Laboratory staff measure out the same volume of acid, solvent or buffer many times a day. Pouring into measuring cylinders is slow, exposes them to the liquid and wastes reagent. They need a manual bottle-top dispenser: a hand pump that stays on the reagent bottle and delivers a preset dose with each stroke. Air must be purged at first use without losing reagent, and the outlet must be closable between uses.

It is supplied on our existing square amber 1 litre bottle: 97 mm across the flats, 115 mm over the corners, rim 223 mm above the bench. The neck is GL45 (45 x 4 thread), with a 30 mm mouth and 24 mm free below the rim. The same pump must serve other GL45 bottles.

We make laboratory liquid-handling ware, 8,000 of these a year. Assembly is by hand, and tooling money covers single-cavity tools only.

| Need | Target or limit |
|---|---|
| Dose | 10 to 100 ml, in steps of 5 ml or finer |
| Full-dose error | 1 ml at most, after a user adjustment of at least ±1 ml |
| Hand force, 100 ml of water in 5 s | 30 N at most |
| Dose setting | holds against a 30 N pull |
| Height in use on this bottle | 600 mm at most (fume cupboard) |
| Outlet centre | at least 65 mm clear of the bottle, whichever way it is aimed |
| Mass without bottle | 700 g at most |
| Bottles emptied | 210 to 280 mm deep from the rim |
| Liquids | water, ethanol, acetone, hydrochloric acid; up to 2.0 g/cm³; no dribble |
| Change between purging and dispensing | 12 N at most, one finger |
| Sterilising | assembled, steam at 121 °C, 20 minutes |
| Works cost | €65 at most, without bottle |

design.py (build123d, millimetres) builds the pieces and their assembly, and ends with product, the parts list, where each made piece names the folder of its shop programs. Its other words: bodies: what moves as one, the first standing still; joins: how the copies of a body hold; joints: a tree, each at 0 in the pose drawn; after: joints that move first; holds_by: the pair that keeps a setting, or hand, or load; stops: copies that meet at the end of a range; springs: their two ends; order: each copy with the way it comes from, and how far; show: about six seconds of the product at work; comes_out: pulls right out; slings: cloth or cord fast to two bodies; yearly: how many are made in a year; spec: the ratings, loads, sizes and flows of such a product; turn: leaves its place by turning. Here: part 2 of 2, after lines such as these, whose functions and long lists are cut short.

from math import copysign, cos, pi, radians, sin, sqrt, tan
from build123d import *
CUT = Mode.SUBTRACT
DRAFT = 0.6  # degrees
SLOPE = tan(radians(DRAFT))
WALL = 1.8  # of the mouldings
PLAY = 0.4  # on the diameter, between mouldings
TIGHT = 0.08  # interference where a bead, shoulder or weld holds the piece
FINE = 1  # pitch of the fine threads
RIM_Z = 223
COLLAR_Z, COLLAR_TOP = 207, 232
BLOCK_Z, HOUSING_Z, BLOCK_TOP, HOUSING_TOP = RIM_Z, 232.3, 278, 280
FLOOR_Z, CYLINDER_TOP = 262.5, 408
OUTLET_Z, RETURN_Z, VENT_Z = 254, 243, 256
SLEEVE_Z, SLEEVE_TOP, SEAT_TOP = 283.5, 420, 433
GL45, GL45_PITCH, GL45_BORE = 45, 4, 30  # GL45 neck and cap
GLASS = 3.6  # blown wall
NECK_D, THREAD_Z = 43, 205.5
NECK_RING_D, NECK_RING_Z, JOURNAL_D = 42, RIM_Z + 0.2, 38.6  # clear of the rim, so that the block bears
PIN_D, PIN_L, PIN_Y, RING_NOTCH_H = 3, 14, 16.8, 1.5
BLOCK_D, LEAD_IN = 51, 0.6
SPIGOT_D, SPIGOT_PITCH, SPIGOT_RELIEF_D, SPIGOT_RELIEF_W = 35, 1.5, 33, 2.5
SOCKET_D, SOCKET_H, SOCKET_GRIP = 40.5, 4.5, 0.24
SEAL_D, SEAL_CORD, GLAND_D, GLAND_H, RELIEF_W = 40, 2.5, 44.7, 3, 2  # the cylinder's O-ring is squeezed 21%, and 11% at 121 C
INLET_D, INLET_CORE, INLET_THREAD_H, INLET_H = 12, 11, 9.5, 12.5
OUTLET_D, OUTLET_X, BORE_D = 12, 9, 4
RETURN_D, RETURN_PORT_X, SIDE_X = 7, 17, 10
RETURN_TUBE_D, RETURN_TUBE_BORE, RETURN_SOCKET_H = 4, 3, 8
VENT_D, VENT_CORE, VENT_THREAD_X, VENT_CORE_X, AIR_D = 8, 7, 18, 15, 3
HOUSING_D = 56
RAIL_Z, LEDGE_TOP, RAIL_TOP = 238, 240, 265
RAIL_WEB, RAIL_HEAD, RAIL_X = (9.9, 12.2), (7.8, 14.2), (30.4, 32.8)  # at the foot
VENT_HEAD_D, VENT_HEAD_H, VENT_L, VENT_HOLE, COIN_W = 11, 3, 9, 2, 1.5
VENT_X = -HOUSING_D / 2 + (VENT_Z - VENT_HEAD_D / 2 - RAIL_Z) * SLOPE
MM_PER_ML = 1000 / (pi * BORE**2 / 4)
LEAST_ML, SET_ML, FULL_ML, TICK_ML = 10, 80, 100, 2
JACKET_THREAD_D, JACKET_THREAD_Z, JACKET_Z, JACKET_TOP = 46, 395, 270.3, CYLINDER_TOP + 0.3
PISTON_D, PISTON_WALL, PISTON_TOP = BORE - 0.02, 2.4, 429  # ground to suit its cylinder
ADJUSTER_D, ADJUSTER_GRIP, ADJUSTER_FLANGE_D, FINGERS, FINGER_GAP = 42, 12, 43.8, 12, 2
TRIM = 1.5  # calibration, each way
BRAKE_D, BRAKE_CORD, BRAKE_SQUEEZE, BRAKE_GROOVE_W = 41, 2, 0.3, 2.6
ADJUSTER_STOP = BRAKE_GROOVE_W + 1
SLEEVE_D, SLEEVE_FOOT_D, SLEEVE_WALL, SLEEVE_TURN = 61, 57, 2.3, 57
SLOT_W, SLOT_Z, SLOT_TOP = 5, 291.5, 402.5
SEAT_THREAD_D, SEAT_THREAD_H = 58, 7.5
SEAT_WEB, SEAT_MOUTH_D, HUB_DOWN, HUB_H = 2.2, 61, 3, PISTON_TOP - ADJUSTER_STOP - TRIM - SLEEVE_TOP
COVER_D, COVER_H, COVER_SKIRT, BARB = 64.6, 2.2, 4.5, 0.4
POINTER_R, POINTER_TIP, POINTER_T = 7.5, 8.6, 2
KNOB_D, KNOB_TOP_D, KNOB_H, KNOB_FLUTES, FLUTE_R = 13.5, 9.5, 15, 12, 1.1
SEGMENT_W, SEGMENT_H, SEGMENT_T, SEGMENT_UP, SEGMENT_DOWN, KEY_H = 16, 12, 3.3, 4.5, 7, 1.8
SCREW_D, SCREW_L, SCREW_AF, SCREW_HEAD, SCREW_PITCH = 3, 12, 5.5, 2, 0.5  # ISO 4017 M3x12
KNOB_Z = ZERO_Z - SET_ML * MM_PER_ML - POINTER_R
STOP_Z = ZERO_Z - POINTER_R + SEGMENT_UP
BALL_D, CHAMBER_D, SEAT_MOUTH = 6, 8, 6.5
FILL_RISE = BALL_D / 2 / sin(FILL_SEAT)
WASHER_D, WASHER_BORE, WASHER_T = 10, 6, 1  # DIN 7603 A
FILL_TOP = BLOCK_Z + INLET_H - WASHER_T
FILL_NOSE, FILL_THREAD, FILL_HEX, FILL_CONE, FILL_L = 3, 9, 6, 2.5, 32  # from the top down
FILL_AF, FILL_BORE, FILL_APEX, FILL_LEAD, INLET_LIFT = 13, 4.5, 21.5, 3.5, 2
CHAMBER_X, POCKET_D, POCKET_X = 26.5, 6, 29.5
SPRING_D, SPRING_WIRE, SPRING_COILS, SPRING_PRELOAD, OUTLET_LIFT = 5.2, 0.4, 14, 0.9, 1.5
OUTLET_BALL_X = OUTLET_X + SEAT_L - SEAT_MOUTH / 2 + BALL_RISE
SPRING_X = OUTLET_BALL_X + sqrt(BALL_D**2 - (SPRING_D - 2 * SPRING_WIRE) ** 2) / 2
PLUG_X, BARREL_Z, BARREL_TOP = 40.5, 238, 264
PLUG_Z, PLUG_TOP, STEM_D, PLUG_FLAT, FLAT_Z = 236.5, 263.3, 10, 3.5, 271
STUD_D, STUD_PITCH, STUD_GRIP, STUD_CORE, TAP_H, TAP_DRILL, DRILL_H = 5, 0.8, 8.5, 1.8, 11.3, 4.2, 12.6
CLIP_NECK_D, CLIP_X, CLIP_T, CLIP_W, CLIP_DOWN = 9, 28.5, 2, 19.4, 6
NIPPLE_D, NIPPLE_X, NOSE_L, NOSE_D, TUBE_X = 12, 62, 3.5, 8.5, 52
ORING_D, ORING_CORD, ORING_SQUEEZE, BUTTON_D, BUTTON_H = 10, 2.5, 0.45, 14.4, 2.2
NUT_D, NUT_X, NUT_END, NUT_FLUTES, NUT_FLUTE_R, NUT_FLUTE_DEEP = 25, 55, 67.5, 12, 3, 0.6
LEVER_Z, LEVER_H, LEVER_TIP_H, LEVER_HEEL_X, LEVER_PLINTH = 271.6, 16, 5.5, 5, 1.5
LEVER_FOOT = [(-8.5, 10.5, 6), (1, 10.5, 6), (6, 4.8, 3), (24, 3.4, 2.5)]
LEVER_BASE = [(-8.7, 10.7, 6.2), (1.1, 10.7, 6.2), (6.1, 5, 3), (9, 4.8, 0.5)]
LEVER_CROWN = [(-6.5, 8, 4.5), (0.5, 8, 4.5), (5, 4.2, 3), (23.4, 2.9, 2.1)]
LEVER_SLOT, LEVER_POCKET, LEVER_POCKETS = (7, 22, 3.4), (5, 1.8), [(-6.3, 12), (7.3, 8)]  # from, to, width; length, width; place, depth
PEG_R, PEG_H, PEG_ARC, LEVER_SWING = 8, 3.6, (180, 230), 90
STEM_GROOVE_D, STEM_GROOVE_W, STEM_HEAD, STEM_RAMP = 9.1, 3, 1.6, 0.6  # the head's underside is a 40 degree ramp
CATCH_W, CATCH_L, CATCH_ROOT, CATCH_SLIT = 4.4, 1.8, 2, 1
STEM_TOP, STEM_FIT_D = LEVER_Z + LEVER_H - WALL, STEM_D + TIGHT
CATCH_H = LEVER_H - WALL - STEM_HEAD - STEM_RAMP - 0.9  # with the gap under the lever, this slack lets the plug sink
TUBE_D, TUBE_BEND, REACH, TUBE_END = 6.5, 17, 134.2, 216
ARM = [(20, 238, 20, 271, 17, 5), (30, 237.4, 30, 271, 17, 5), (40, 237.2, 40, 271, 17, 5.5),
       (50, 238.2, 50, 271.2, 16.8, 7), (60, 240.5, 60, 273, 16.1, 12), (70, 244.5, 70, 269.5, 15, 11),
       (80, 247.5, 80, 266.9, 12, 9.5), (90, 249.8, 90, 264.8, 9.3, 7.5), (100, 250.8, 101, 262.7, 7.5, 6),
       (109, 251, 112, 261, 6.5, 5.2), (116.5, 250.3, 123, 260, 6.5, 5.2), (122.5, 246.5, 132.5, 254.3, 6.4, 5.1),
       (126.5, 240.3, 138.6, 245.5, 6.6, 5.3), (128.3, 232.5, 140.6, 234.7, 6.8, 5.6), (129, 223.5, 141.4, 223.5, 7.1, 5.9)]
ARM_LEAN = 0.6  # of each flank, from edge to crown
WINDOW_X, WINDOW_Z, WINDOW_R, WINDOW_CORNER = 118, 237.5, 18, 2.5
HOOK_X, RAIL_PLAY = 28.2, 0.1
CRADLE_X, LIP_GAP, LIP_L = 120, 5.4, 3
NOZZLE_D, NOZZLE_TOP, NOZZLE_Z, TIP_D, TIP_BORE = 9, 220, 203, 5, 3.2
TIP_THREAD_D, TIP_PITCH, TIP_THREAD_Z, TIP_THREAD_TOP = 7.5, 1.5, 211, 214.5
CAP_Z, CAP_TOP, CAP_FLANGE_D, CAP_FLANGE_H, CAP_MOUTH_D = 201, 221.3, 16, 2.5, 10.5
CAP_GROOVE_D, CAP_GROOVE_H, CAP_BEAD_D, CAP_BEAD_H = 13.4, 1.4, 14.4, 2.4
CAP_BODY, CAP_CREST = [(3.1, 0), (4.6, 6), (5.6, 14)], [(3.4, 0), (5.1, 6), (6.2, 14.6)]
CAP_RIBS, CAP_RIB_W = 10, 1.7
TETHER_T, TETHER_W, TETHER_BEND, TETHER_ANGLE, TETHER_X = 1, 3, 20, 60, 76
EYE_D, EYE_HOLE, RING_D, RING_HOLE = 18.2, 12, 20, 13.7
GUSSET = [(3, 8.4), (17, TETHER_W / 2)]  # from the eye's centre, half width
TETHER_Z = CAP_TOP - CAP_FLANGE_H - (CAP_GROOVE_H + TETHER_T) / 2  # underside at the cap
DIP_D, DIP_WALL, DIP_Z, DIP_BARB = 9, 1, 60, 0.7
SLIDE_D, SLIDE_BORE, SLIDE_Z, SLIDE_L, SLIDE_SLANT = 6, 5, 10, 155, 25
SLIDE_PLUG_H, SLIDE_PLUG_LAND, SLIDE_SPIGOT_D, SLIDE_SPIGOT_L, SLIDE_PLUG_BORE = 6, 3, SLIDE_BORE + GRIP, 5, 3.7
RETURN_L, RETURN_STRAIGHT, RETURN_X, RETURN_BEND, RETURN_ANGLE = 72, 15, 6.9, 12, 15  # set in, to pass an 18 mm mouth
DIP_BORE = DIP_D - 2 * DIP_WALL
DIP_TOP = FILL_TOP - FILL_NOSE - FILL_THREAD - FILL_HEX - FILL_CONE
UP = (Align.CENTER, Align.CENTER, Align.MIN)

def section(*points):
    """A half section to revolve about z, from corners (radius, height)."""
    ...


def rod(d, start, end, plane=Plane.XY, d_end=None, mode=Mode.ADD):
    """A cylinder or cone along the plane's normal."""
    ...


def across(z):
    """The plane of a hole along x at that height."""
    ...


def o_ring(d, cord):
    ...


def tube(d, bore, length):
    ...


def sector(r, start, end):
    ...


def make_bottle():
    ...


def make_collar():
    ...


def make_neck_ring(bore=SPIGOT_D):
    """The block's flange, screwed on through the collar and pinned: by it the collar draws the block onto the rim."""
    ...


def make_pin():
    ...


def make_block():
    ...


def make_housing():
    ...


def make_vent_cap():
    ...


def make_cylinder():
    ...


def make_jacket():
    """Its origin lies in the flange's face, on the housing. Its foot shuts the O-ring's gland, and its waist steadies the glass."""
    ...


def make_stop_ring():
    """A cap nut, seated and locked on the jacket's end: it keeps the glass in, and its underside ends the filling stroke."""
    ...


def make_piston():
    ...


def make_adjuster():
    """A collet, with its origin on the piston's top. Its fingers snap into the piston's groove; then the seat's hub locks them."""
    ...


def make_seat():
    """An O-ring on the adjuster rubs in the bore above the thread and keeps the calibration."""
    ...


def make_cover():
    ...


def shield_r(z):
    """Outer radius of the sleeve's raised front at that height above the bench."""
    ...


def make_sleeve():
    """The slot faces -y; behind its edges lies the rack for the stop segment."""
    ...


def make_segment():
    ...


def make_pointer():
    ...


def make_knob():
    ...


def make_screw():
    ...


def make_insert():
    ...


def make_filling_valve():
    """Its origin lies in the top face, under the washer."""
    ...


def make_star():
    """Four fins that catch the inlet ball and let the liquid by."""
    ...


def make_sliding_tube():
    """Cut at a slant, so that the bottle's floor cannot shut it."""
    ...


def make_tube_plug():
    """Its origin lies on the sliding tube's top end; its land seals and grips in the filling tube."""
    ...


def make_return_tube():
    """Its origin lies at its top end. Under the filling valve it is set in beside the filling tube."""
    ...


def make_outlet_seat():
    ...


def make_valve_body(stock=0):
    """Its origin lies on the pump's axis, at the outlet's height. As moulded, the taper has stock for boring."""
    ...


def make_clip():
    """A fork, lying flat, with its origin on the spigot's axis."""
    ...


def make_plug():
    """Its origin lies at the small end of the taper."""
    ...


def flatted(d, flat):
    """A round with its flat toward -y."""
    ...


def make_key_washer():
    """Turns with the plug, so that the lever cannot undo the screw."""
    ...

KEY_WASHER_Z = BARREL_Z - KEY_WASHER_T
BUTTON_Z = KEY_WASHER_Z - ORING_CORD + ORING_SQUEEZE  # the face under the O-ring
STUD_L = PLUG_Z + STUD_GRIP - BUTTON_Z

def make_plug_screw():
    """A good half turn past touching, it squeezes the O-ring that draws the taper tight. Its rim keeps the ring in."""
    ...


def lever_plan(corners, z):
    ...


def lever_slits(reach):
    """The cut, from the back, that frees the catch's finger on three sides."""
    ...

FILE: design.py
def make_lever():
    tip, roof = LEVER_FOOT[-1][0], LEVER_H - WALL
    with BuildPart() as lever:
        loft([lever_plan(LEVER_FOOT, 0), lever_plan(LEVER_CROWN, LEVER_H)])
        fillet(lever.edges().group_by(Axis.Z)[-1], 0.6)
        extrude(lever_plan(LEVER_BASE, 0), LEVER_PLINTH, (0, 0, 1))
        with BuildSketch(Plane.XZ):
            Polygon((LEVER_HEEL_X, 0), (tip, 0), (tip, LEVER_H - LEVER_TIP_H), align=None)
        extrude(amount=tip, both=True, mode=CUT)
        with BuildSketch():
            add(sector(PEG_R, *PEG_ARC))
            Circle(STEM_D / 2 + 0.7, mode=CUT)
        extrude(amount=-PEG_H, taper=DRAFT)
        # Socket for the stem, with a catch on a spring finger at the back: a pull of about 25 N takes the lever off
        extrude(flatted(STEM_D + 2 * roof * SLOPE, PLUG_FLAT + roof * SLOPE), roof, taper=DRAFT, mode=CUT)
        with BuildSketch(Plane.XZ):
            wall, catch = -STEM_D / 2 - 0.1, -STEM_GROOVE_D / 2
            Polygon((wall, CATCH_H), (wall, CATCH_H - CATCH_L), (catch, CATCH_H - 0.4), (catch, CATCH_H), align=None)
        extrude(amount=CATCH_W / 2, both=True)
        add(lever_slits(STEM_D), mode=CUT)
        start, end, width = LEVER_SLOT
        with BuildSketch():
            with Locations(((start + end) / 2, 0)):
                SlotOverall(end - start, width)
        extrude(amount=roof, taper=1, mode=CUT)
        for y, depth in LEVER_POCKETS:
            with BuildSketch():
                with Locations((-1, y)):
                    SlotOverall(*LEVER_POCKET)
            extrude(amount=depth, taper=1, mode=CUT)
    return lever.part


def make_tube_nut():
    h, nose, hub = NUT_END - NUT_X, NIPPLE_X - NUT_X, NIPPLE_D / 2 + 2
    with BuildPart() as nut:
        rod(NUT_D, 0, h, d_end=NUT_D - 2 * h * SLOPE)
        fillet(nut.edges().sort_by(Axis.Z)[-1], 1)
        with PolarLocations(NUT_D / 2 + NUT_FLUTE_R - NUT_FLUTE_DEEP, NUT_FLUTES, 180 / NUT_FLUTES):
            Cone(NUT_FLUTE_R, NUT_FLUTE_R + h * SLOPE, h, align=UP, mode=CUT)
        revolve(section((hub, 0), (NUT_D / 2 - 2, 0), (NUT_D / 2 - 2.2, h - 2), (hub + 0.2, h - 2)), Axis.Z, mode=CUT)
        rod(NIPPLE_D, 0, nose + 0.5, mode=CUT)
        rod(NIPPLE_D - 1.5, nose, nose + NOSE_L, d_end=NOSE_D, mode=CUT)
        rod(NOSE_D, nose, nose + NOSE_L + 0.5, mode=CUT)
        rod(TUBE_D + PLAY, 0, h, mode=CUT)
    return nut.part


def make_discharge_tube():
    run, drop = REACH - TUBE_X, OUTLET_Z - TUBE_END
    with BuildPart() as spout:
        with BuildLine(Plane.XZ):
            FilletPolyline((0, 0), (run, 0), (run, -drop), radius=TUBE_BEND)
        with BuildSketch(Plane.YZ):
            Circle(TUBE_D / 2)
            Circle(BORE_D / 2, mode=CUT)
        sweep()
    return spout.part


def smoothed(rows):
    """The rows with one more between each two, on a cubic through their neighbours."""
    ends = [[2 * a - b for a, b in zip(rows[k], rows[n])] for k, n in ((0, 1), (-1, -2))]
    padded = [ends[0], *rows, ends[1]]
    middles = [[(9 * (b + c) - a - d) / 16 for a, b, c, d in zip(*padded[k:k + 4])] for k in range(len(rows) - 1)]
    return [row for pair in zip(rows, middles) for row in pair] + rows[-1:]


def arm_loft(wall=0):
    """The support's outside, or the room a wall further in, which is open below and at both ends."""
    wires, past, rows = [], 2 * bool(wall), smoothed(ARM)
    for k, (x0, z0, x1, z1, half, r) in enumerate(rows):
        up = Vector(x1 - x0, 0, z1 - z0)
        plane = Plane((x0, 0, z0 - OUTLET_Z), x_dir=(0, 1, 0), z_dir=Vector(0, 1, 0).cross(up))
        with BuildSketch(plane.offset(past / 4 * ((k == len(rows) - 1) - (k == 0)))) as rib:
            foot, crown, high = half - wall, half - wall - ARM_LEAN, up.length - wall
            Polygon((-foot, -past), (foot, -past), (crown, high), (-crown, high), align=None)
            fillet(rib.vertices().group_by(Axis.Y)[-1], r - wall)
        wires.append(rib.sketch.face().outer_wire())
    return Solid.make_loft(wires)


def arm_root():
    """The room for the housing."""
    low, high, d = HOUSING_Z - OUTLET_Z, HOUSING_TOP - OUTLET_Z, HOUSING_D + 2 * RAIL_PLAY
    with BuildPart() as root:
        rod(d + 2 * (RAIL_Z - HOUSING_Z) * SLOPE, low, high, d_end=d - 2 * (HOUSING_TOP - RAIL_Z) * SLOPE)
    return root.part


def arm_window():
    """The window over the tube's bend, and under it the tube's channel with two pairs of lips that snap behind the tube."""
    centre, mouth, width = (REACH - TUBE_BEND, -TUBE_BEND, 0), ARM[-1][1] - OUTLET_Z - 1, TUBE_D + 0.05
    with BuildPart(mode=Mode.PRIVATE) as lips:
        for x, length, z in ((CRADLE_X + 2 * LIP_L, 3 * LIP_L, 0), (REACH - sqrt(TUBE_D**2 - LIP_GAP**2) / 2, LIP_L, mouth + 1 + LIP_L)):
            with BuildSketch(Plane.XY.offset(z)):
                with Locations((x, LIP_GAP / 2)):
                    Rectangle(length, LIP_L, align=(Align.MAX, Align.MIN))
            extrude(amount=-4 * LIP_L, taper=-DRAFT)
        mirror(about=Plane.XZ)
        with Locations(Plane.XZ * Pos(centre)):
            Torus(TUBE_BEND, TUBE_D / 2, mode=CUT)
    with BuildPart() as window:
        with BuildSketch(Plane.XY.offset(mouth)):
            with Locations((REACH, 0)):
                Circle(width / 2)
                Rectangle(REACH - CRADLE_X + 0.1, width, align=(Align.MAX, Align.CENTER))
        extrude(amount=TUBE_D / 2 - mouth, taper=-DRAFT)
        add(lips.part, mode=CUT)
        with BuildSketch(Plane.XZ) as side:
            with Locations((WINDOW_X, WINDOW_Z - OUTLET_Z)):
                Trapezoid(2 * TUBE_BEND, 2 * TUBE_BEND, 95, 90, align=Align.MIN)
            with Locations(centre):
                Circle(WINDOW_R, mode=CUT)
            fillet(side.vertices().sort_by_distance(centre)[:2], WINDOW_CORNER)
        extrude(amount=TUBE_BEND, both=True)
    return window.part


def make_support():
    """Its origin lies on the pump's axis, at the outlet's height."""
    top, boss, lean = LEVER_Z - OUTLET_Z, BARREL_TOP + 0.5 - OUTLET_Z, (LEVER_Z - RAIL_Z) * SLOPE
    with BuildPart(mode=Mode.PRIVATE) as room:
        add(arm_loft(WALL))
        split(bisect_by=Plane((CRADLE_X, 0, 0), z_dir=(-1, 0, -2 * SLOPE)))
        # Hooks that follow the rails' draft and stand on their ledges, and a boss round the plug's stem, clear of the valve
        with BuildSketch(Plane.XY.offset(top)):
            with Locations((HOOK_X, RAIL_WEB[1] - lean + RAIL_PLAY)):
                Rectangle(RAIL_X[0] + lean - RAIL_PLAY - HOOK_X, 8, align=Align.MIN)
            mirror(about=Plane.XZ)
        extrude(amount=LEDGE_TOP - LEVER_Z, taper=DRAFT, mode=CUT)
        rod(2 * PEG_R + 2.6, boss, top, Plane((PLUG_X, 0, 0)), 2 * PEG_R + 2.8, CUT)
    with BuildPart() as support:
        add(arm_loft())
        add(room.part, mode=CUT)
        add([arm_root(), arm_window()], mode=CUT)
        # Hole for the plug's stem, with the sector that stops the lever's peg
        with BuildSketch(Plane((PLUG_X, 0, top))):
            add(sector(PEG_R + PLAY, PEG_ARC[0] - LEVER_SWING, PEG_ARC[1]))
            Circle((STEM_FIT_D + PLAY) / 2)
        extrude(amount=boss - top, taper=-DRAFT, mode=CUT)
    return support.part


def make_nozzle():
    start, end, socket, h = (z - NOZZLE_Z for z in (TIP_THREAD_Z, TIP_THREAD_TOP, TUBE_END, NOZZLE_TOP))
    with BuildPart() as nozzle:
        rod(TIP_D, 0, start, d_end=TIP_THREAD_D - 1.8)
        rod(TIP_THREAD_D, start, socket)
        rod(NOZZLE_D - 0.2, end + 0.5, h, d_end=NOZZLE_D)
        rod(TUBE_D - TIGHT, socket, h, mode=CUT)
        rod(TIP_BORE, 0, socket, d_end=BORE_D, mode=CUT)
    return nozzle.part


def make_cap():
    floor, start, end, h = (z - CAP_Z for z in (NOZZLE_Z, TIP_THREAD_Z, TIP_THREAD_TOP, CAP_TOP))
    groove, bore = h - CAP_FLANGE_H - CAP_GROOVE_H, (NOZZLE_D + PLAY) / 2
    with BuildPart(mode=Mode.PRIVATE) as ribs:
        with BuildSketch(Plane.XZ):
            with BuildLine():
                crest = ThreePointArc(*CAP_CREST)
                Polyline(crest @ 1, (0, CAP_CREST[-1][1]), (0, 0), crest @ 0)
            make_face()
        revolve(axis=Axis.Z)
        with BuildSketch(Plane.XY.offset(CAP_CREST[-1][1])):
            with PolarLocations(CAP_BEAD_D / 4 + 1, CAP_RIBS):
                Rectangle(CAP_BEAD_D / 2 - 3, CAP_RIB_W)
        extrude(amount=-CAP_CREST[-1][1], taper=1.5, mode=Mode.INTERSECT)
    with BuildPart() as cap:
        with BuildSketch(Plane.XZ):
            with BuildLine():
                ThreePointArc(*CAP_BODY)
                Polyline(CAP_BODY[-1], (CAP_BEAD_D / 2 - 0.8, groove - CAP_BEAD_H), (CAP_BEAD_D / 2 - 0.1, groove - 0.8), (CAP_BEAD_D / 2, groove), (CAP_GROOVE_D / 2, groove),
                         (CAP_GROOVE_D / 2, h - CAP_FLANGE_H), (CAP_FLANGE_D / 2 - 0.1, h - CAP_FLANGE_H), (CAP_FLANGE_D / 2, h - 0.5), (CAP_FLANGE_D / 2 - 0.5, h), (0, h), (0, 0), CAP_BODY[0])
            make_face()
        revolve(axis=Axis.Z)
        add(ribs.part)
        # The floor shuts the nozzle's tip
        revolve(section((0, floor), (TIP_D / 2 + 0.05, floor), (TIP_THREAD_D / 2 - 0.6, start - 1), (TIP_THREAD_D / 2, start - 0.5), (TIP_THREAD_D / 2, end),
                        (bore - 0.1, end + 0.2), (bore, h - 1), (CAP_MOUTH_D / 2, h), (0, h)), Axis.Z, mode=CUT)
    return cap.part


# The tether runs level from the cap's ring, bends, and rises to an eye that hangs on the tube and slides along it.
EYE_Z = OUTLET_Z + (TUBE_D - EYE_HOLE * sin(radians(TETHER_ANGLE)) + TETHER_T * cos(radians(TETHER_ANGLE))) / 2
TETHER_SLOPE = (EYE_Z - TETHER_Z - TETHER_T / 2 - (TETHER_BEND + TETHER_T / 2) * (1 - cos(radians(TETHER_ANGLE)))) / sin(radians(TETHER_ANGLE))
TETHER_LEVEL = REACH - TETHER_X - (TETHER_BEND + TETHER_T / 2) * sin(radians(TETHER_ANGLE)) - TETHER_SLOPE * cos(radians(TETHER_ANGLE))


def make_tether():
    """Its origin lies under the cap's ring."""
    hinge = Axis((-TETHER_LEVEL, 0, TETHER_BEND + TETHER_T), (0, 1, 0))
    with BuildPart(mode=Mode.PRIVATE) as eye:
        with BuildSketch():
            with Locations((-TETHER_LEVEL, 0)):
                Rectangle(TETHER_SLOPE, TETHER_W, align=(Align.MAX, Align.CENTER))
            with Locations((-TETHER_LEVEL - TETHER_SLOPE, 0)):
                Circle(EYE_D / 2)
                Polygon(*[(x, -y) for x, y in GUSSET], *GUSSET[::-1], align=None)
                Circle(EYE_HOLE / 2, mode=CUT)
        extrude(amount=TETHER_T)
    with BuildPart() as tether:
        with BuildSketch():
            Rectangle(TETHER_LEVEL, TETHER_W, align=(Align.MAX, Align.CENTER))
            Circle(RING_D / 2)
            Circle(RING_HOLE / 2, mode=CUT)
        extrude(amount=TETHER_T)
        revolve(tether.faces().sort_by(Axis.X)[0], hinge, TETHER_ANGLE)
        add(eye.part.rotate(hinge, TETHER_ANGLE))
    return tether.part


ALONG_X = Rot(0, 90, 0) * Rot(0, 0, 90)  # turns z to +x and leaves y upright
LOCK = Rot(0, 0, SLEEVE_TURN) * Pos(0, -shield_r(KNOB_Z), KNOB_Z) * Rot(90 + DRAFT, 0, 0)
INLET_BALL_Z = FILL_TOP - FILL_APEX + FILL_RISE

if __name__ == "__main__":
    ball = Sphere(BALL_D / 2)
    assembly = Compound(children=[
        Pos(0, 0, 0) * make_bottle(),  # Bottle-1
        Pos(0, 0, COLLAR_Z) * make_collar(),  # Collar-1
        Pos(0, 0, NECK_RING_Z) * make_neck_ring(),  # Neck ring-1
        Pos(0, PIN_Y, BLOCK_Z) * make_pin(),  # Lock pin-1
        Pos(0, 0, BLOCK_Z) * make_block(),  # Valve block-1
        Pos(0, 0, HOUSING_Z) * make_housing(),  # Housing-1
        Pos(VENT_X, 0, VENT_Z) * Rot(0, -90, 0) * make_vent_cap(),  # Vent cap-1
        Pos(0, 0, FLOOR_Z) * make_cylinder(),  # Cylinder-1
        Pos(0, 0, FLOOR_Z + SOCKET_H + GLAND_H / 2) * o_ring(SEAL_D, SEAL_CORD),  # Cylinder seal-1
        Pos(0, 0, HOUSING_TOP) * make_jacket(),  # Jacket-1
        Pos(0, 0, STOP_Z) * make_stop_ring(),  # Stop ring-1
        Pos(0, 0, FLOOR_Z) * make_piston(),  # Piston-1
        Pos(0, 0, PISTON_TOP) * make_adjuster(),  # Adjuster-1
        Pos(0, 0, PISTON_TOP - BRAKE_GROOVE_W / 2) * o_ring(BRAKE_D, BRAKE_CORD),  # Brake ring-1
        Pos(0, 0, SLEEVE_TOP) * make_seat(),  # Piston seat-1
        Pos(0, 0, SEAT_TOP) * make_cover(),  # Cover-1
        Pos(0, 0, SLEEVE_Z) * Rot(0, 0, SLEEVE_TURN) * make_sleeve(),  # Sleeve-1
        LOCK * make_segment(),  # Stop segment-1
        LOCK * make_pointer(),  # Pointer-1
        LOCK * Pos(0, 0, POINTER_T) * make_knob(),  # Knob-1
        LOCK * Pos(0, 0, POINTER_T) * Rot(180, 0, 0) * make_insert(),  # Knob insert-1
        LOCK * Pos(0, 0, SCREW_HEAD - SLEEVE_WALL - SEGMENT_T) * Rot(180, 0, 0) * make_screw(),  # Clamp screw-1
        Pos(0, 0, FILL_TOP) * make_filling_valve(),  # Filling valve-1
        Pos(0, 0, FILL_TOP) * make_star(),  # Valve star-1
        Pos(0, 0, FILL_TOP) * tube(WASHER_D, WASHER_BORE, WASHER_T),  # Sealing washer-1
        Pos(0, 0, INLET_BALL_Z) * ball,  # Valve ball-1
        Pos(OUTLET_BALL_X, 0, OUTLET_Z) * ball,  # Valve ball-2
        Pos(OUTLET_X, 0, OUTLET_Z) * ALONG_X * make_outlet_seat(),  # Outlet seat-1
        Pos(SPRING_X, 0, OUTLET_Z) * ALONG_X * tube(SPRING_D, SPRING_D - 2 * SPRING_WIRE, POCKET_X - SPRING_X),  # Outlet spring-1
        Pos(0, 0, OUTLET_Z) * make_valve_body(),  # Valve body-1
        Pos(CLIP_X, 0, OUTLET_Z) * ALONG_X * make_clip(),  # Valve clip-1
        Pos(PLUG_X, 0, PLUG_Z) * make_plug(),  # Plug-1
        Pos(PLUG_X, 0, KEY_WASHER_Z) * make_key_washer(),  # Key washer-1
        Pos(PLUG_X, 0, BUTTON_Z) * make_plug_screw(),  # Plug screw-1
        Pos(PLUG_X, 0, (BUTTON_Z + KEY_WASHER_Z) / 2) * o_ring(ORING_D, ORING_CORD),  # O-ring-1
        Pos(PLUG_X, 0, LEVER_Z) * make_lever(),  # Lever-1
        Pos(NUT_X, 0, OUTLET_Z) * ALONG_X * make_tube_nut(),  # Tube nut-1
        Pos(TUBE_X, 0, OUTLET_Z) * make_discharge_tube(),  # Discharge tube-1
        Pos(0, 0, OUTLET_Z) * make_support(),  # Spout support-1
        Pos(REACH, 0, NOZZLE_Z) * make_nozzle(),  # Nozzle-1
        Pos(REACH, 0, CAP_Z) * make_cap(),  # Closure cap-1
        Pos(REACH, 0, TETHER_Z) * make_tether(),  # Tether-1
        Pos(0, 0, DIP_Z) * tube(DIP_D, DIP_BORE, DIP_TOP - DIP_Z),  # Filling tube-1
        Pos(0, 0, SLIDE_Z) * Rot(0, 0, -45) * make_sliding_tube(),  # Sliding tube-1
        Pos(0, 0, SLIDE_Z + SLIDE_L) * make_tube_plug(),  # Tube plug-1
        Pos(SIDE_X, 0, BLOCK_Z + RETURN_SOCKET_H) * make_return_tube(),  # Return tube-1
    ])


def thread(male, d, pitch, start, end, plane=Plane.XY):
    return {"male": male, "d": d, "pitch": pitch, "from": list(plane.offset(start).origin), "to": list(plane.offset(end).origin)}


def made(folder, material, finish, *threads, **more):
    return {"folder": folder, "material": material, "finish": finish, **({"threads": list(threads)} if threads else {}), **more}


def put(copy, way, travel):
    return {"put": [copy], "from": list(way), "travel": travel}


def act(name, joint, grip, at, hold, by, curve):
    return {"act": name, "joint": joint, "from": curve[0][0], "to": curve[-1][0], "grip": grip, "at": at, "hold": hold, "by": by, "curve": curve, "source": "worked"}


PP = "PP medical"  # autoclavable
WHITE, BLUE, GREY, SMOKE, MILKY = "#f2f2f0 plastic", "#6db9e4 plastic", "#767c88 plastic", "#85807a plastic", "#e6d8d4 plastic"
ABOVE, BELOW, FRONT, REAR = (0, 0, 1), (0, 0, -1), (1, 0, 0), (-1, 0, 0)
OUTWARD, UP_SLOT = Plane(LOCK).z_dir, Plane(LOCK).y_dir
STROKE = FULL_ML * MM_PER_ML
TO_FULL, TO_ZERO, TO_SLOT_END = (SET_ML - FULL_ML) * MM_PER_ML, SET_ML * MM_PER_ML, SLOT_Z + SEGMENT_DOWN - KNOB_Z
SLIDE_IN, SLIDE_OUT = FILL_TOP - FILL_L - SLIDE_Z - SLIDE_L - SLIDE_PLUG_H, GLASS - SLIDE_Z + SLIDE_D / 2 * tan(radians(SLIDE_SLANT))
UNLOCK, RELEASE = 360, SCREW_PITCH  # a turn of the knob lets the segment out of the rack

CAP_FREE, CAP_OFF = (360 * way / TIP_PITCH for way in (TIP_THREAD_TOP - TIP_THREAD_Z, CAP_TOP - NOZZLE_Z + 1))  # off its thread, clear of the tip
IN_CYLINDER, AT_KNOB, AT_SLEEVE = [0, 0, FLOOR_Z - 3], (LOCK * Pos(0, 0, POINTER_T + KNOB_H / 2)).position, [0, 0, SLEEVE_Z + 70]
AT_LEVER, STOPCOCK = [PLUG_X + 19, 0, LEVER_Z + 13], ["O-ring-1", ["Key washer-1", "Valve body-1"], ["Plug-1", "Valve body-1"]]

product = {
    "name": "Bottle-top dispenser, 10 to 100 ml",
    "yearly": 8000,
    "pieces": {
        "Bottle": made("bottle", "amber glass", "amber glass", thread(True, GL45, GL45_PITCH, THREAD_Z, RIM_Z)),
        "Collar": made("collar", PP, WHITE, thread(False, GL45, GL45_PITCH, 0, RIM_Z - COLLAR_Z)),
        "Neck ring": made("neck_ring", "PFA", MILKY, thread(False, SPIGOT_D, SPIGOT_PITCH, 0, HOUSING_Z - NECK_RING_Z)),
        "Lock pin": made("pin", "PTFE", WHITE),
        "Valve block": made("block", "PTFE", WHITE,
                            thread(False, JACKET_THREAD_D, FINE, JACKET_Z - BLOCK_Z, BLOCK_TOP - BLOCK_Z),
                            thread(True, SPIGOT_D, SPIGOT_PITCH, 0, HOUSING_Z - BLOCK_Z - SPIGOT_RELIEF_W),
                            thread(False, INLET_D, FINE, 0, INLET_THREAD_H),
                            thread(False, VENT_D, FINE, -BLOCK_D / 2, -VENT_THREAD_X, across(VENT_Z - BLOCK_Z))),
        "Housing": made("housing", PP, WHITE),
        "Vent cap": made("vent_cap", PP, WHITE, thread(True, VENT_D, FINE, -VENT_L, -2)),
        "Cylinder": made("cylinder", "borosilicate glass 3.3", "clear"),
        "Cylinder seal": {"bought": "ORING 40x2.5", "material": "rubber FFKM", "finish": "black rubber"},
        "Jacket": made("jacket", PP, SMOKE, thread(True, JACKET_THREAD_D, FINE, JACKET_Z - HOUSING_TOP, -1),
                       thread(True, JACKET_THREAD_D, FINE, JACKET_THREAD_Z - HOUSING_TOP, JACKET_TOP - HOUSING_TOP)),
        "Stop ring": made("stop_ring", PP, WHITE, thread(False, JACKET_THREAD_D, FINE, 0, JACKET_TOP - STOP_Z)),
        "Piston": made("piston", "borosilicate glass 3.3", "clear"),
        "Adjuster": made("adjuster", PP, WHITE, thread(True, ADJUSTER_D, FINE, -ADJUSTER_GRIP, -ADJUSTER_STOP)),
        "Brake ring": {"bought": "ORING 41x2", "material": "rubber EPDM", "finish": "black rubber"},
        "Piston seat": made("seat", PP, WHITE, thread(True, SEAT_THREAD_D, FINE, -SEAT_THREAD_H, 0),
                            thread(False, ADJUSTER_D, FINE, -HUB_DOWN, HUB_H)),
        "Cover": made("cover", PP, GREY),
        "Sleeve": made("sleeve", PP, WHITE, thread(False, SEAT_THREAD_D, FINE, SLEEVE_TOP - SLEEVE_Z - SEAT_THREAD_H - 0.5, SLEEVE_TOP - SLEEVE_Z)),
        "Stop segment": made("segment", PP, WHITE),
        "Pointer": made("pointer", PP, BLUE),
        "Knob": made("knob", PP, BLUE),
        "Knob insert": {"bought": "INSERT M3x6"},
        "Clamp screw": {"bought": "ISO4017 M3x12", "material": "stainless steel 304", "finish": "stainless steel"},
        "Filling valve": made("filling_valve", "PFA", MILKY, thread(True, INLET_D, FINE, -FILL_NOSE - FILL_THREAD, -FILL_NOSE)),
        "Valve star": made("star", "PFA", MILKY),
        "Sealing washer": {"bought": "PTFE sealing washer 6 x 10 x 1", "material": "PTFE", "finish": WHITE, "grams": 0.11},
        "Valve ball": {"bought": "alumina ceramic ball 6 mm, grade 10", "material": "ceramic", "finish": WHITE, "grams": 0.44},
        "Outlet seat": made("outlet_seat", "PFA", MILKY),
        "Outlet spring": made("spring", "tantalum", "stainless steel"),
        "Valve body": made("valve_body", "PFA", MILKY, thread(True, NIPPLE_D, FINE, TUBE_X, NIPPLE_X, across(0))),
        "Valve clip": made("clip", PP, WHITE),
        "Plug": made("plug", "PTFE", WHITE, thread(False, STUD_D, STUD_PITCH, 0, TAP_H)),
        "Key washer": made("key_washer", PP, WHITE),
        "Plug screw": made("plug_screw", "PP-GF30", WHITE, thread(True, STUD_D, STUD_PITCH, 0, STUD_L)),
        "O-ring": {"bought": "ORING 10x2.5", "material": "rubber EPDM", "finish": "black rubber"},
        "Lever": made("lever", PP, BLUE),
        "Tube nut": made("tube_nut", PP, WHITE, thread(False, NIPPLE_D, FINE, 0, NIPPLE_X - NUT_X)),
        "Discharge tube": made("discharge_tube", "FEP", MILKY),
        "Spout support": made("support", PP, WHITE),
        "Nozzle": made("nozzle", "FEP", MILKY, thread(True, TIP_THREAD_D, TIP_PITCH, TIP_THREAD_Z - NOZZLE_Z, TIP_THREAD_TOP - NOZZLE_Z)),
        "Closure cap": made("cap", PP, GREY, thread(False, TIP_THREAD_D, TIP_PITCH, TIP_THREAD_Z - CAP_Z, TIP_THREAD_TOP - CAP_Z)),
        "Tether": made("tether", "PP", WHITE, flexible=True),
        "Filling tube": made("filling_tube", "FEP", MILKY),
        "Tube plug": made("tube_plug", "FEP", WHITE),
        "Sliding tube": made("sliding_tube", "FEP", MILKY),
        "Return tube": made("return_tube", "FEP", MILKY),
    },
    "bodies": {
        "bottle": ["Bottle-1"],
        "collar": ["Collar-1"],
        "head": ["Valve block-1", "Neck ring-1", "Lock pin-1", "Housing-1", "Vent cap-1", "Cylinder-1", "Cylinder seal-1", "Jacket-1", "Stop ring-1", "Filling valve-1",
                 "Valve star-1", "Sealing washer-1", "Valve body-1", "Outlet seat-1", "Outlet spring-1", "Valve clip-1", "Tube nut-1", "Discharge tube-1", "Nozzle-1",
                 "Spout support-1", "Tether-1", "Filling tube-1", "Return tube-1"],
        "piston": ["Piston-1", "Adjuster-1", "Brake ring-1"],
        "sleeve": ["Sleeve-1", "Piston seat-1", "Cover-1"],
        "slider": ["Pointer-1"],
        "segment": ["Stop segment-1", "Clamp screw-1"],
        "knob": ["Knob-1", "Knob insert-1"],
        "plug": ["Plug-1", "Lever-1", "Key washer-1", "O-ring-1", "Plug screw-1"],
        "inlet ball": ["Valve ball-1"],
        "outlet ball": ["Valve ball-2"],
        "cap": ["Closure cap-1"],
        "sliding tube": ["Sliding tube-1", "Tube plug-1"],
    },
    "joins": [
        ["Cylinder-1", "Valve block-1", "press"], ["Valve star-1", "Filling valve-1", "press"], ["Outlet seat-1", "Valve body-1", "press"],
        ["Valve body-1", "Valve block-1", "press"], ["Discharge tube-1", "Valve body-1", "press"], ["Nozzle-1", "Discharge tube-1", "weld"],
        ["Filling tube-1", "Filling valve-1", "press"], ["Return tube-1", "Valve block-1", "press"], ["Tube plug-1", "Sliding tube-1", "weld"],
        ["Lock pin-1", "Valve block-1", "press"], ["Clamp screw-1", "Stop segment-1", "press"],
        ["Lever-1", "Plug-1", "snap"], ["Adjuster-1", "Piston-1", "snap"], ["Cover-1", "Piston seat-1", "snap"], ["Spout support-1", "Discharge tube-1", "snap"],
        ["Knob insert-1", "Knob-1", "press"],  # knurled and set hot
    ],
    "joints": [
        {"name": "mount", "type": "screw", "on": "bottle", "moves": "collar", "at": [0, 0, RIM_Z], "axis": ABOVE, "pitch": GL45_PITCH, "range": [0, 1440], "comes_out": True},
        {"name": "swivel", "type": "hinge", "on": "collar", "moves": "head", "at": [0, 0, COLLAR_TOP], "axis": ABOVE,
         "holds_by": ["Valve block-1", "Bottle-1"]},  # aimed with the collar eased; the tight collar clamps it
        {"name": "pump", "type": "turn-slide", "on": "head", "moves": "piston", "at": [0, 0, CYLINDER_TOP], "axis": ABOVE, "range": {"slide": [0, STROKE], "turn": [-180, 180]},
         "after": {"volume": TO_FULL}, "holds_by": "hand"},
        {"name": "calibrate", "type": "screw", "on": "piston", "moves": "sleeve", "at": [0, 0, SLEEVE_TOP], "axis": ABOVE, "pitch": FINE, "range": [-360 * TRIM / FINE, 360 * TRIM / FINE],
         "holds_by": ["Brake ring-1", "Piston seat-1"]},  # turned with the cover prised off
        {"name": "volume", "type": "slide", "on": "sleeve", "moves": "slider", "at": LOCK.position, "axis": UP_SLOT, "range": [TO_SLOT_END, TO_ZERO],
         "after": {"lock": UNLOCK, "release": RELEASE}, "holds_by": ["Stop segment-1", "Sleeve-1"]},
        {"name": "release", "type": "slide", "on": "slider", "moves": "segment", "at": LOCK.position, "axis": -OUTWARD, "range": [0, RELEASE],
         "after": {"lock": UNLOCK}, "holds_by": ["Knob-1", "Pointer-1"]},
        {"name": "lock", "type": "screw", "on": "segment", "moves": "knob", "at": LOCK.position, "axis": OUTWARD, "pitch": SCREW_PITCH, "range": [0, 4320], "comes_out": True},
        {"name": "lever", "type": "hinge", "on": "head", "moves": "plug", "at": [PLUG_X, 0, OUTLET_Z], "axis": BELOW, "range": [0, LEVER_SWING], "holds_by": ["Plug-1", "Valve body-1"]},
        {"name": "inlet", "type": "slide", "on": "head", "moves": "inlet ball", "at": [0, 0, INLET_BALL_Z], "axis": ABOVE, "range": [0, INLET_LIFT], "holds_by": "load"},
        {"name": "outlet", "type": "slide", "on": "head", "moves": "outlet ball", "at": [OUTLET_BALL_X, 0, OUTLET_Z], "axis": FRONT, "range": [0, OUTLET_LIFT], "holds_by": "load"},
        {"name": "cap", "type": "screw", "on": "head", "moves": "cap", "at": [REACH, 0, NOZZLE_TOP], "axis": BELOW, "pitch": TIP_PITCH, "range": [0, CAP_OFF],
         "comes_out": True},  # once off the tip it hangs aside on its tether
        {"name": "extend", "type": "slide", "on": "head", "moves": "sliding tube", "at": [0, 0, DIP_Z], "axis": ABOVE, "range": [SLIDE_OUT, SLIDE_IN],
         "holds_by": ["Tube plug-1", "Filling tube-1"]},  # off this bottle it draws out 100 and then comes free
    ],

    "stops": [
        {"joint": "pump.slide", "at": 0, "between": ["Piston-1", "Valve block-1"]},
        {"joint": "pump.slide", "at": STROKE, "between": ["Stop segment-1", "Stop ring-1"]},
        {"joint": "calibrate", "at": -360 * TRIM / FINE, "between": ["Cover-1", "Adjuster-1"]},
        {"joint": "calibrate", "at": 360 * TRIM / FINE, "between": ["Piston seat-1", "Adjuster-1"]},
        {"joint": "release", "at": 0, "between": ["Stop segment-1", "Sleeve-1"]},
        {"joint": "release", "at": RELEASE, "between": ["Knob-1", "Pointer-1"]},
        {"joint": "volume", "at": TO_SLOT_END, "between": ["Stop segment-1", "Sleeve-1"]},
        {"joint": "volume", "at": TO_ZERO, "between": ["Stop segment-1", "Stop ring-1"]},
        {"joint": "lever", "at": 0, "between": ["Lever-1", "Spout support-1"]},
        {"joint": "lever", "at": LEVER_SWING, "between": ["Lever-1", "Spout support-1"]},
        {"joint": "inlet", "at": 0, "between": ["Valve ball-1", "Filling valve-1"]},
        {"joint": "inlet", "at": INLET_LIFT, "between": ["Valve ball-1", "Valve star-1"]},
        {"joint": "outlet", "at": 0, "between": ["Valve ball-2", "Outlet seat-1"]},
        {"joint": "extend", "at": SLIDE_OUT, "between": ["Sliding tube-1", "Bottle-1"]},
        {"joint": "extend", "at": SLIDE_IN, "between": ["Tube plug-1", "Filling valve-1"]},
    ],
    "springs": [{"copy": "Outlet spring-1", "from": ["head", [POCKET_X, 0, OUTLET_Z]], "to": ["outlet ball", [SPRING_X, 0, OUTLET_Z]]}],
    "slings": [["Tether-1", "head", "cap"]],
    "order": [
        {"put": ["Bottle-1"]},
        {"group": "dispenser", "steps": [
            {"put": ["Valve block-1"]}, put("Collar-1", BELOW, 12), put("Neck ring-1", BELOW, 28), put("Lock pin-1", BELOW, 32),
            {"group": "filling valve", "steps": [{"put": ["Filling valve-1"]}, put("Valve ball-1", ABOVE, 22), put("Valve star-1", ABOVE, 14), put("Sealing washer-1", ABOVE, 5)]},
            put("@filling valve", BELOW, 32), put("Housing-1", ABOVE, 50), put("Vent cap-1", REAR, 14),
            put("Cylinder seal-1", ABOVE, 16), put("Cylinder-1", ABOVE, 22), put("Jacket-1", ABOVE, 140),
            {"group": "recirculation valve", "steps": [
                {"put": ["Valve body-1"]}, put("Outlet spring-1", REAR, 22), put("Valve ball-2", REAR, 12), put("Outlet seat-1", REAR, 8),
                put("Plug-1", ABOVE, 38), put("Key washer-1", BELOW, 5), put("O-ring-1", BELOW, 5), put("Plug screw-1", BELOW, 14)]},
            put("@recirculation valve", FRONT, 28), put("Valve clip-1", ABOVE, 170),
            {"group": "spout", "steps": [{"put": ["Discharge tube-1"]}, put("Nozzle-1", BELOW, 10),
                                         {"group": "cap", "steps": [{"put": ["Closure cap-1"]}, put("Tether-1", BELOW, 20)]},
                                         put("@cap", BELOW, 22),  # the tether's eye is threaded on the tube first
                                         put("Tube nut-1", REAR, 20)]},
            put("@spout", FRONT, 20), put("Spout support-1", ABOVE, 190), put("Lever-1", ABOVE, 20),
            {"group": "sleeve", "steps": [
                {"put": ["Sleeve-1"]},
                {"group": "segment", "steps": [{"put": ["Stop segment-1"]}, put("Clamp screw-1", -OUTWARD, 16)]},
                {"put": ["@segment"], "path": [-OUTWARD * 20, [0, 0, -50]]}, put("Pointer-1", OUTWARD, 12),
                {"group": "knob", "steps": [{"put": ["Knob-1"]}, put("Knob insert-1", -OUTWARD, 8)]}, put("@knob", OUTWARD, 10)]},
            put("@sleeve", ABOVE, 130), put("Stop ring-1", ABOVE, 25),
            {"group": "piston", "steps": [{"put": ["Adjuster-1"]}, put("Brake ring-1", BELOW, 14), put("Piston-1", BELOW, 20), put("Piston seat-1", BELOW, 175)]},
            put("@piston", ABOVE, 162), put("Cover-1", ABOVE, 8),
            {"group": "filling tube", "steps": [{"put": ["Sliding tube-1"]}, put("Tube plug-1", ABOVE, 10), put("Filling tube-1", ABOVE, 115)]},
            put("Return tube-1", BELOW, 35), put("@filling tube", BELOW, 18)]},
        put("@dispenser", ABOVE, 220),
    ],
    "show": [
        {"move": {"lock": UNLOCK, "release": RELEASE}, "seconds": 0.4}, {"move": {"volume": TO_FULL}, "seconds": 0.5}, {"move": {"lock": 0, "release": 0}, "seconds": 0.4},
        {"move": {"lever": LEVER_SWING}, "seconds": 0.4}, {"move": {"pump.slide": 20, "inlet": INLET_LIFT}, "seconds": 0.4},
        {"move": {"pump.slide": 0, "inlet": 0, "outlet": OUTLET_LIFT}, "seconds": 0.4}, {"move": {"lever": 0, "outlet": 0, "cap": CAP_OFF}, "seconds": 0.6},
        {"move": {"pump.slide": STROKE, "inlet": INLET_LIFT}, "seconds": 1.5}, {"move": {"pump.slide": 0, "inlet": 0, "outlet": OUTLET_LIFT}, "seconds": 1.5},
    ],
    "spec": {
        "mates": [["Collar-1", "GL45 cap"], ["Bottle-1", "GL45 neck"]],
        "wetted": ["Bottle-1", "Sliding tube-1", "Filling tube-1", "Filling valve-1", "Valve ball-1", "Valve star-1", "Sealing washer-1", "Valve block-1", "Cylinder-1", "Piston-1",
                   "Outlet seat-1", "Valve ball-2", "Outlet spring-1", "Valve body-1", "Plug-1", "Discharge tube-1", "Nozzle-1", "Return tube-1", "Neck ring-1",
                   "Tube plug-1", "Closure cap-1", "Cylinder seal-1", "Lock pin-1"],
        "meets": ["water", "ethanol", "acetone", "autoclave"], "range_c": [15, 121], "bar": 0.5, "size": [None, None, 435],
        "work": [{"drive": "pump.slide", "by": "hand", "out": "pump.slide", "travel": STROKE, "newtons": 25}],
        "loads": [{"joint": "pump.slide", "newtons": 30}, {"joint": "lever", "newtons": 10}, {"in": "Cylinder-1", "bar": 0.5}],
        "flows": [
            {"of": "water", "bar": 0.1, "in": [0, 0, SLIDE_Z + 2], "out": IN_CYLINDER, "open": {"inlet": INLET_LIFT}, "shut": {"inlet": 0}},
            {"of": "water", "bar": 0.5, "in": IN_CYLINDER, "out": [REACH, 0, NOZZLE_Z + 1],
             "open": {"outlet": OUTLET_LIFT, "cap": CAP_OFF}, "shut": {"outlet": OUTLET_LIFT, "cap": CAP_OFF, "lever": LEVER_SWING}},
            {"of": "water", "bar": 0.5, "in": IN_CYLINDER, "out": [RETURN_X, 0, BLOCK_Z + RETURN_SOCKET_H - RETURN_L + 1],
             "open": {"outlet": OUTLET_LIFT, "lever": LEVER_SWING}, "shut": {"outlet": 0, "lever": LEVER_SWING}},
            {"of": "air", "bar": 0, "in": [-HOUSING_D / 2 - 0.5, 0, VENT_Z], "out": [-SIDE_X, 0, BLOCK_Z + 1], "bore": VENT_HOLE - 0.5},
        ],
        "acts": [
            act("screw cap close", "mount", "Collar-1", [0, 0, COLLAR_Z + 10], "Bottle-1", [["Valve block-1", "Bottle-1"]], [[1440, 40], [45, 60], [15, 500], [0, 1500]]),
            act("unscrew the closure cap", "cap", "Closure cap-1", [REACH, 0, CAP_Z + 9], "Spout support-1", [["Closure cap-1", "Nozzle-1"]], [[0, 50], [20, 5], [CAP_FREE, 3]]),
            act("turn the lever to recirculate", "lever", "Lever-1", AT_LEVER, "Housing-1", STOPCOCK, [[0, 10], [5, 8], [88, 8], [90, 10]]),
            act("prime", "pump.slide", "Sleeve-1", AT_SLEEVE, "Bottle-1", ["suction"], [[0, 3], [3, 8], [20, 8]]),
            act("turn the lever to dispense", "lever", "Lever-1", AT_LEVER, "Housing-1", STOPCOCK, [[90, 10], [85, 8], [2, 8], [0, 10]]),
            act("loosen the volume knob", "lock", "Knob-1", AT_KNOB, "Sleeve-1", [["Knob-1", "Pointer-1"]], [[0, 150], [30, 40], [60, 3], [UNLOCK, 3]]),
            act("slide the volume knob", "volume", "Knob-1", AT_KNOB, "Sleeve-1", [["Pointer-1", "Sleeve-1"]], [[0, 0.5], [TO_FULL, 0.3]]),
            act("lock the volume knob", "lock", "Knob-1", AT_KNOB, "Sleeve-1", [["Knob-1", "Pointer-1"]], [[UNLOCK, 3], [60, 3], [30, 60], [0, 200]]),
            act("lift to fill", "pump.slide", "Sleeve-1", AT_SLEEVE, "Bottle-1", ["suction"], [[0, 3], [5, 14], [STROKE - 1, 15], [STROKE, 20]]),
            act("press to dispense", "pump.slide", "Cover-1", [0, 0, SEAT_TOP + COVER_H], "Bottle-1", ["back pressure"], [[STROKE, 7], [STROKE - 5, 22], [1, 22], [0, 30]]),
            act("screw on the closure cap", "cap", "Closure cap-1", [REACH, 0, CAP_Z + 9], "Spout support-1", [["Closure cap-1", "Nozzle-1"]], [[CAP_FREE, 3], [20, 5], [0, 80]]),
        ],
    },
}
